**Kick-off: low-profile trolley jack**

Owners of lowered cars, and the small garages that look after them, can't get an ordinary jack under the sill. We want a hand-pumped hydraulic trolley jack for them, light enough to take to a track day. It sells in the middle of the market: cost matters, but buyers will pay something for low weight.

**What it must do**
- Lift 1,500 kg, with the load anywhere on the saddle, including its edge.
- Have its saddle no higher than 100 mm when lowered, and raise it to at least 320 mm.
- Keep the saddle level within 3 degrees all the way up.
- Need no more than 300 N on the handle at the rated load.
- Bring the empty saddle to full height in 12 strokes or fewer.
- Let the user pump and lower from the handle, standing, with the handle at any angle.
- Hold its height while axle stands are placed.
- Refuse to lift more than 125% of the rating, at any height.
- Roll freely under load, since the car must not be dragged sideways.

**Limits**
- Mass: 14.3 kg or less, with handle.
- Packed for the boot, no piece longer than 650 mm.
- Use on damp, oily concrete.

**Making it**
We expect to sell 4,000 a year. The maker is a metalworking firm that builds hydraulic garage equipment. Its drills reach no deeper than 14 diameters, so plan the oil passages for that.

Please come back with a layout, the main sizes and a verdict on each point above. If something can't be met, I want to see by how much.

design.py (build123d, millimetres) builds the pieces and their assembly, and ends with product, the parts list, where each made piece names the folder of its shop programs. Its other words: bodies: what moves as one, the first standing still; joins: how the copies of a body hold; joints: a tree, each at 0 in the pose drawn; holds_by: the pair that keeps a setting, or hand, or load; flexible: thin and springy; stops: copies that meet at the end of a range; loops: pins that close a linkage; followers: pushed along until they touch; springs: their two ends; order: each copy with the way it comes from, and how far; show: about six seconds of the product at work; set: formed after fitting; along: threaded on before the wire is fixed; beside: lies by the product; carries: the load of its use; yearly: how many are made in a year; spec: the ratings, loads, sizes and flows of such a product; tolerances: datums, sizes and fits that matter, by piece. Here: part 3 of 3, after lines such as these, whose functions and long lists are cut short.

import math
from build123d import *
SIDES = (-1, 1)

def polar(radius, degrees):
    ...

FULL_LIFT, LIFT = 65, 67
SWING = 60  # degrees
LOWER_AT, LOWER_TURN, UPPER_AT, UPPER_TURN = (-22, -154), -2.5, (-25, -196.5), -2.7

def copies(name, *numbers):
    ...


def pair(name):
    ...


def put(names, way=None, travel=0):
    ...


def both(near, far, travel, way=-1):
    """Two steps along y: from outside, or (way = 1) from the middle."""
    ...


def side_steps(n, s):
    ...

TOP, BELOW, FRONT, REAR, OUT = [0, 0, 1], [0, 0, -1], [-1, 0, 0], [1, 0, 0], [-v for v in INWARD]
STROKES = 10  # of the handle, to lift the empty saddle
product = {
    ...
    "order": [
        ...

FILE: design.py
        {"group": "arm", "steps": [
            put("Lift arm-1"), put(pair("Arm stiffener"), BELOW, 25), put(pair("Crank cheek"), BELOW, 110), *both("Pivot tube-1", "Pivot tube-2", 25),
            # Here the arm is welded, bored in line and coated
            {"group": "crosshead", "steps": [put("Link block-1"), put(pair("Front spring post"), TOP, 15), *both("Connecting plate-1", "Connecting plate-2", 10),
                                             *both("Circlip 22-3", "Circlip 22-4", 5)]},
            put("@crosshead", BELOW, 65), *both("Crank pin-1", "Crank pin-2", 24, 1), *both("Circlip 22-1", "Circlip 22-2", 5),
            {"put": pair("Return spring"), "path": [[14, 0, 0], [0, 0, -80]]},  # hooked on the front posts; on the rear ones once the unit is in
            {"group": "saddle", "steps": [put("Saddle base-1"), put("Saddle-1", TOP, 10), put("Saddle washer-1", BELOW, 65), put("Saddle screw-1", BELOW, 70), put("Saddle pad-1", TOP, 12)]},
            put("@saddle", TOP, 70), put("Saddle pin-1", [0, -1, 0], 105), *both("Circlip 16-1", "Circlip 16-2", 5), put("Link pin-1", [0, -1, 0], 100),
            *[{"group": f"link {n}", "steps": [put(f"Levelling link-{n}"), put(f"Link stud-{n}", [0, s, 0], 12), put(f"Circlip 12-{n}", [0, -s, 0], 5)]} for n, s in enumerate(SIDES, 1)],
            *both("@link 1", "@link 2", 12), *both("Circlip 12-3", "Circlip 12-4", 5), put("Arm shaft-1", [0, -1, 0], 150)]},
        {"group": "roller", "steps": [
            put("Front roller-1"), *both("Roller bush-1", "Roller bush-2", 20), put("Front axle-1", [0, -1, 0], 125), *both("Washer M16-3", "Washer M16-4", 6)]},

        {"group": "stop rod", "steps": [put("Tie rod-2"), *both("Yoke stop-1", "Yoke stop-2", 18)]},
        *side_steps(1, -1), *side_steps(2, 1),
        put("@arm"), put("@unit", REAR, 160), put("Ram pin-1", TOP, 32),

        put("@yoke", TOP, 70), put("@side 2", [0, 1, 0], 40), put("Tie rod-1", BELOW, 30), put("@roller", FRONT, 40), put("@stop rod", FRONT, 30), put("@side 1", [0, -1, 0], 40),
        *both(["Washer M16-1", *copies("Washer M8", 1, 3)], ["Washer M16-2", *copies("Washer M8", 2, 4)], 25),
        *both(*[[f"Lock nut M16-{n}", f"Screw M10-{n}", *copies("Block screw", n, n + 2, n + 4), *copies("Screw M6", n, n + 2), *copies("Stud screw", n, n + 2)] for n in (1, 2)], 30),
        {"group": "lower half", "steps": [put("Lower handle-1"), put("Handle socket-1", tuple(polar(-1, LOWER_TURN)), 25), put("Bumper-1", tuple(polar(1, LOWER_TURN)), 410)]},
        {"group": "upper half", "steps": [put("Upper handle-1"), put("Snap button-1", tuple(polar(-1, UPPER_TURN)), 80)]},
        put("@lower half", TOP, 50), put("@upper half", TOP, 50),
    ],
    "show": [
        *[{"move": move, "seconds": 0.25} for n in range(1, STROKES + 1) for move in ({"pump": SWING, "lift": FULL_LIFT * n / STROKES, "release": 0}, {"pump": 0, "release": 0})],
        {"move": {"release": 180}, "seconds": 0.4}, {"move": {"lift": 0}, "seconds": 1.2}, {"move": {"release": 0}, "seconds": 0.4},
    ],
}
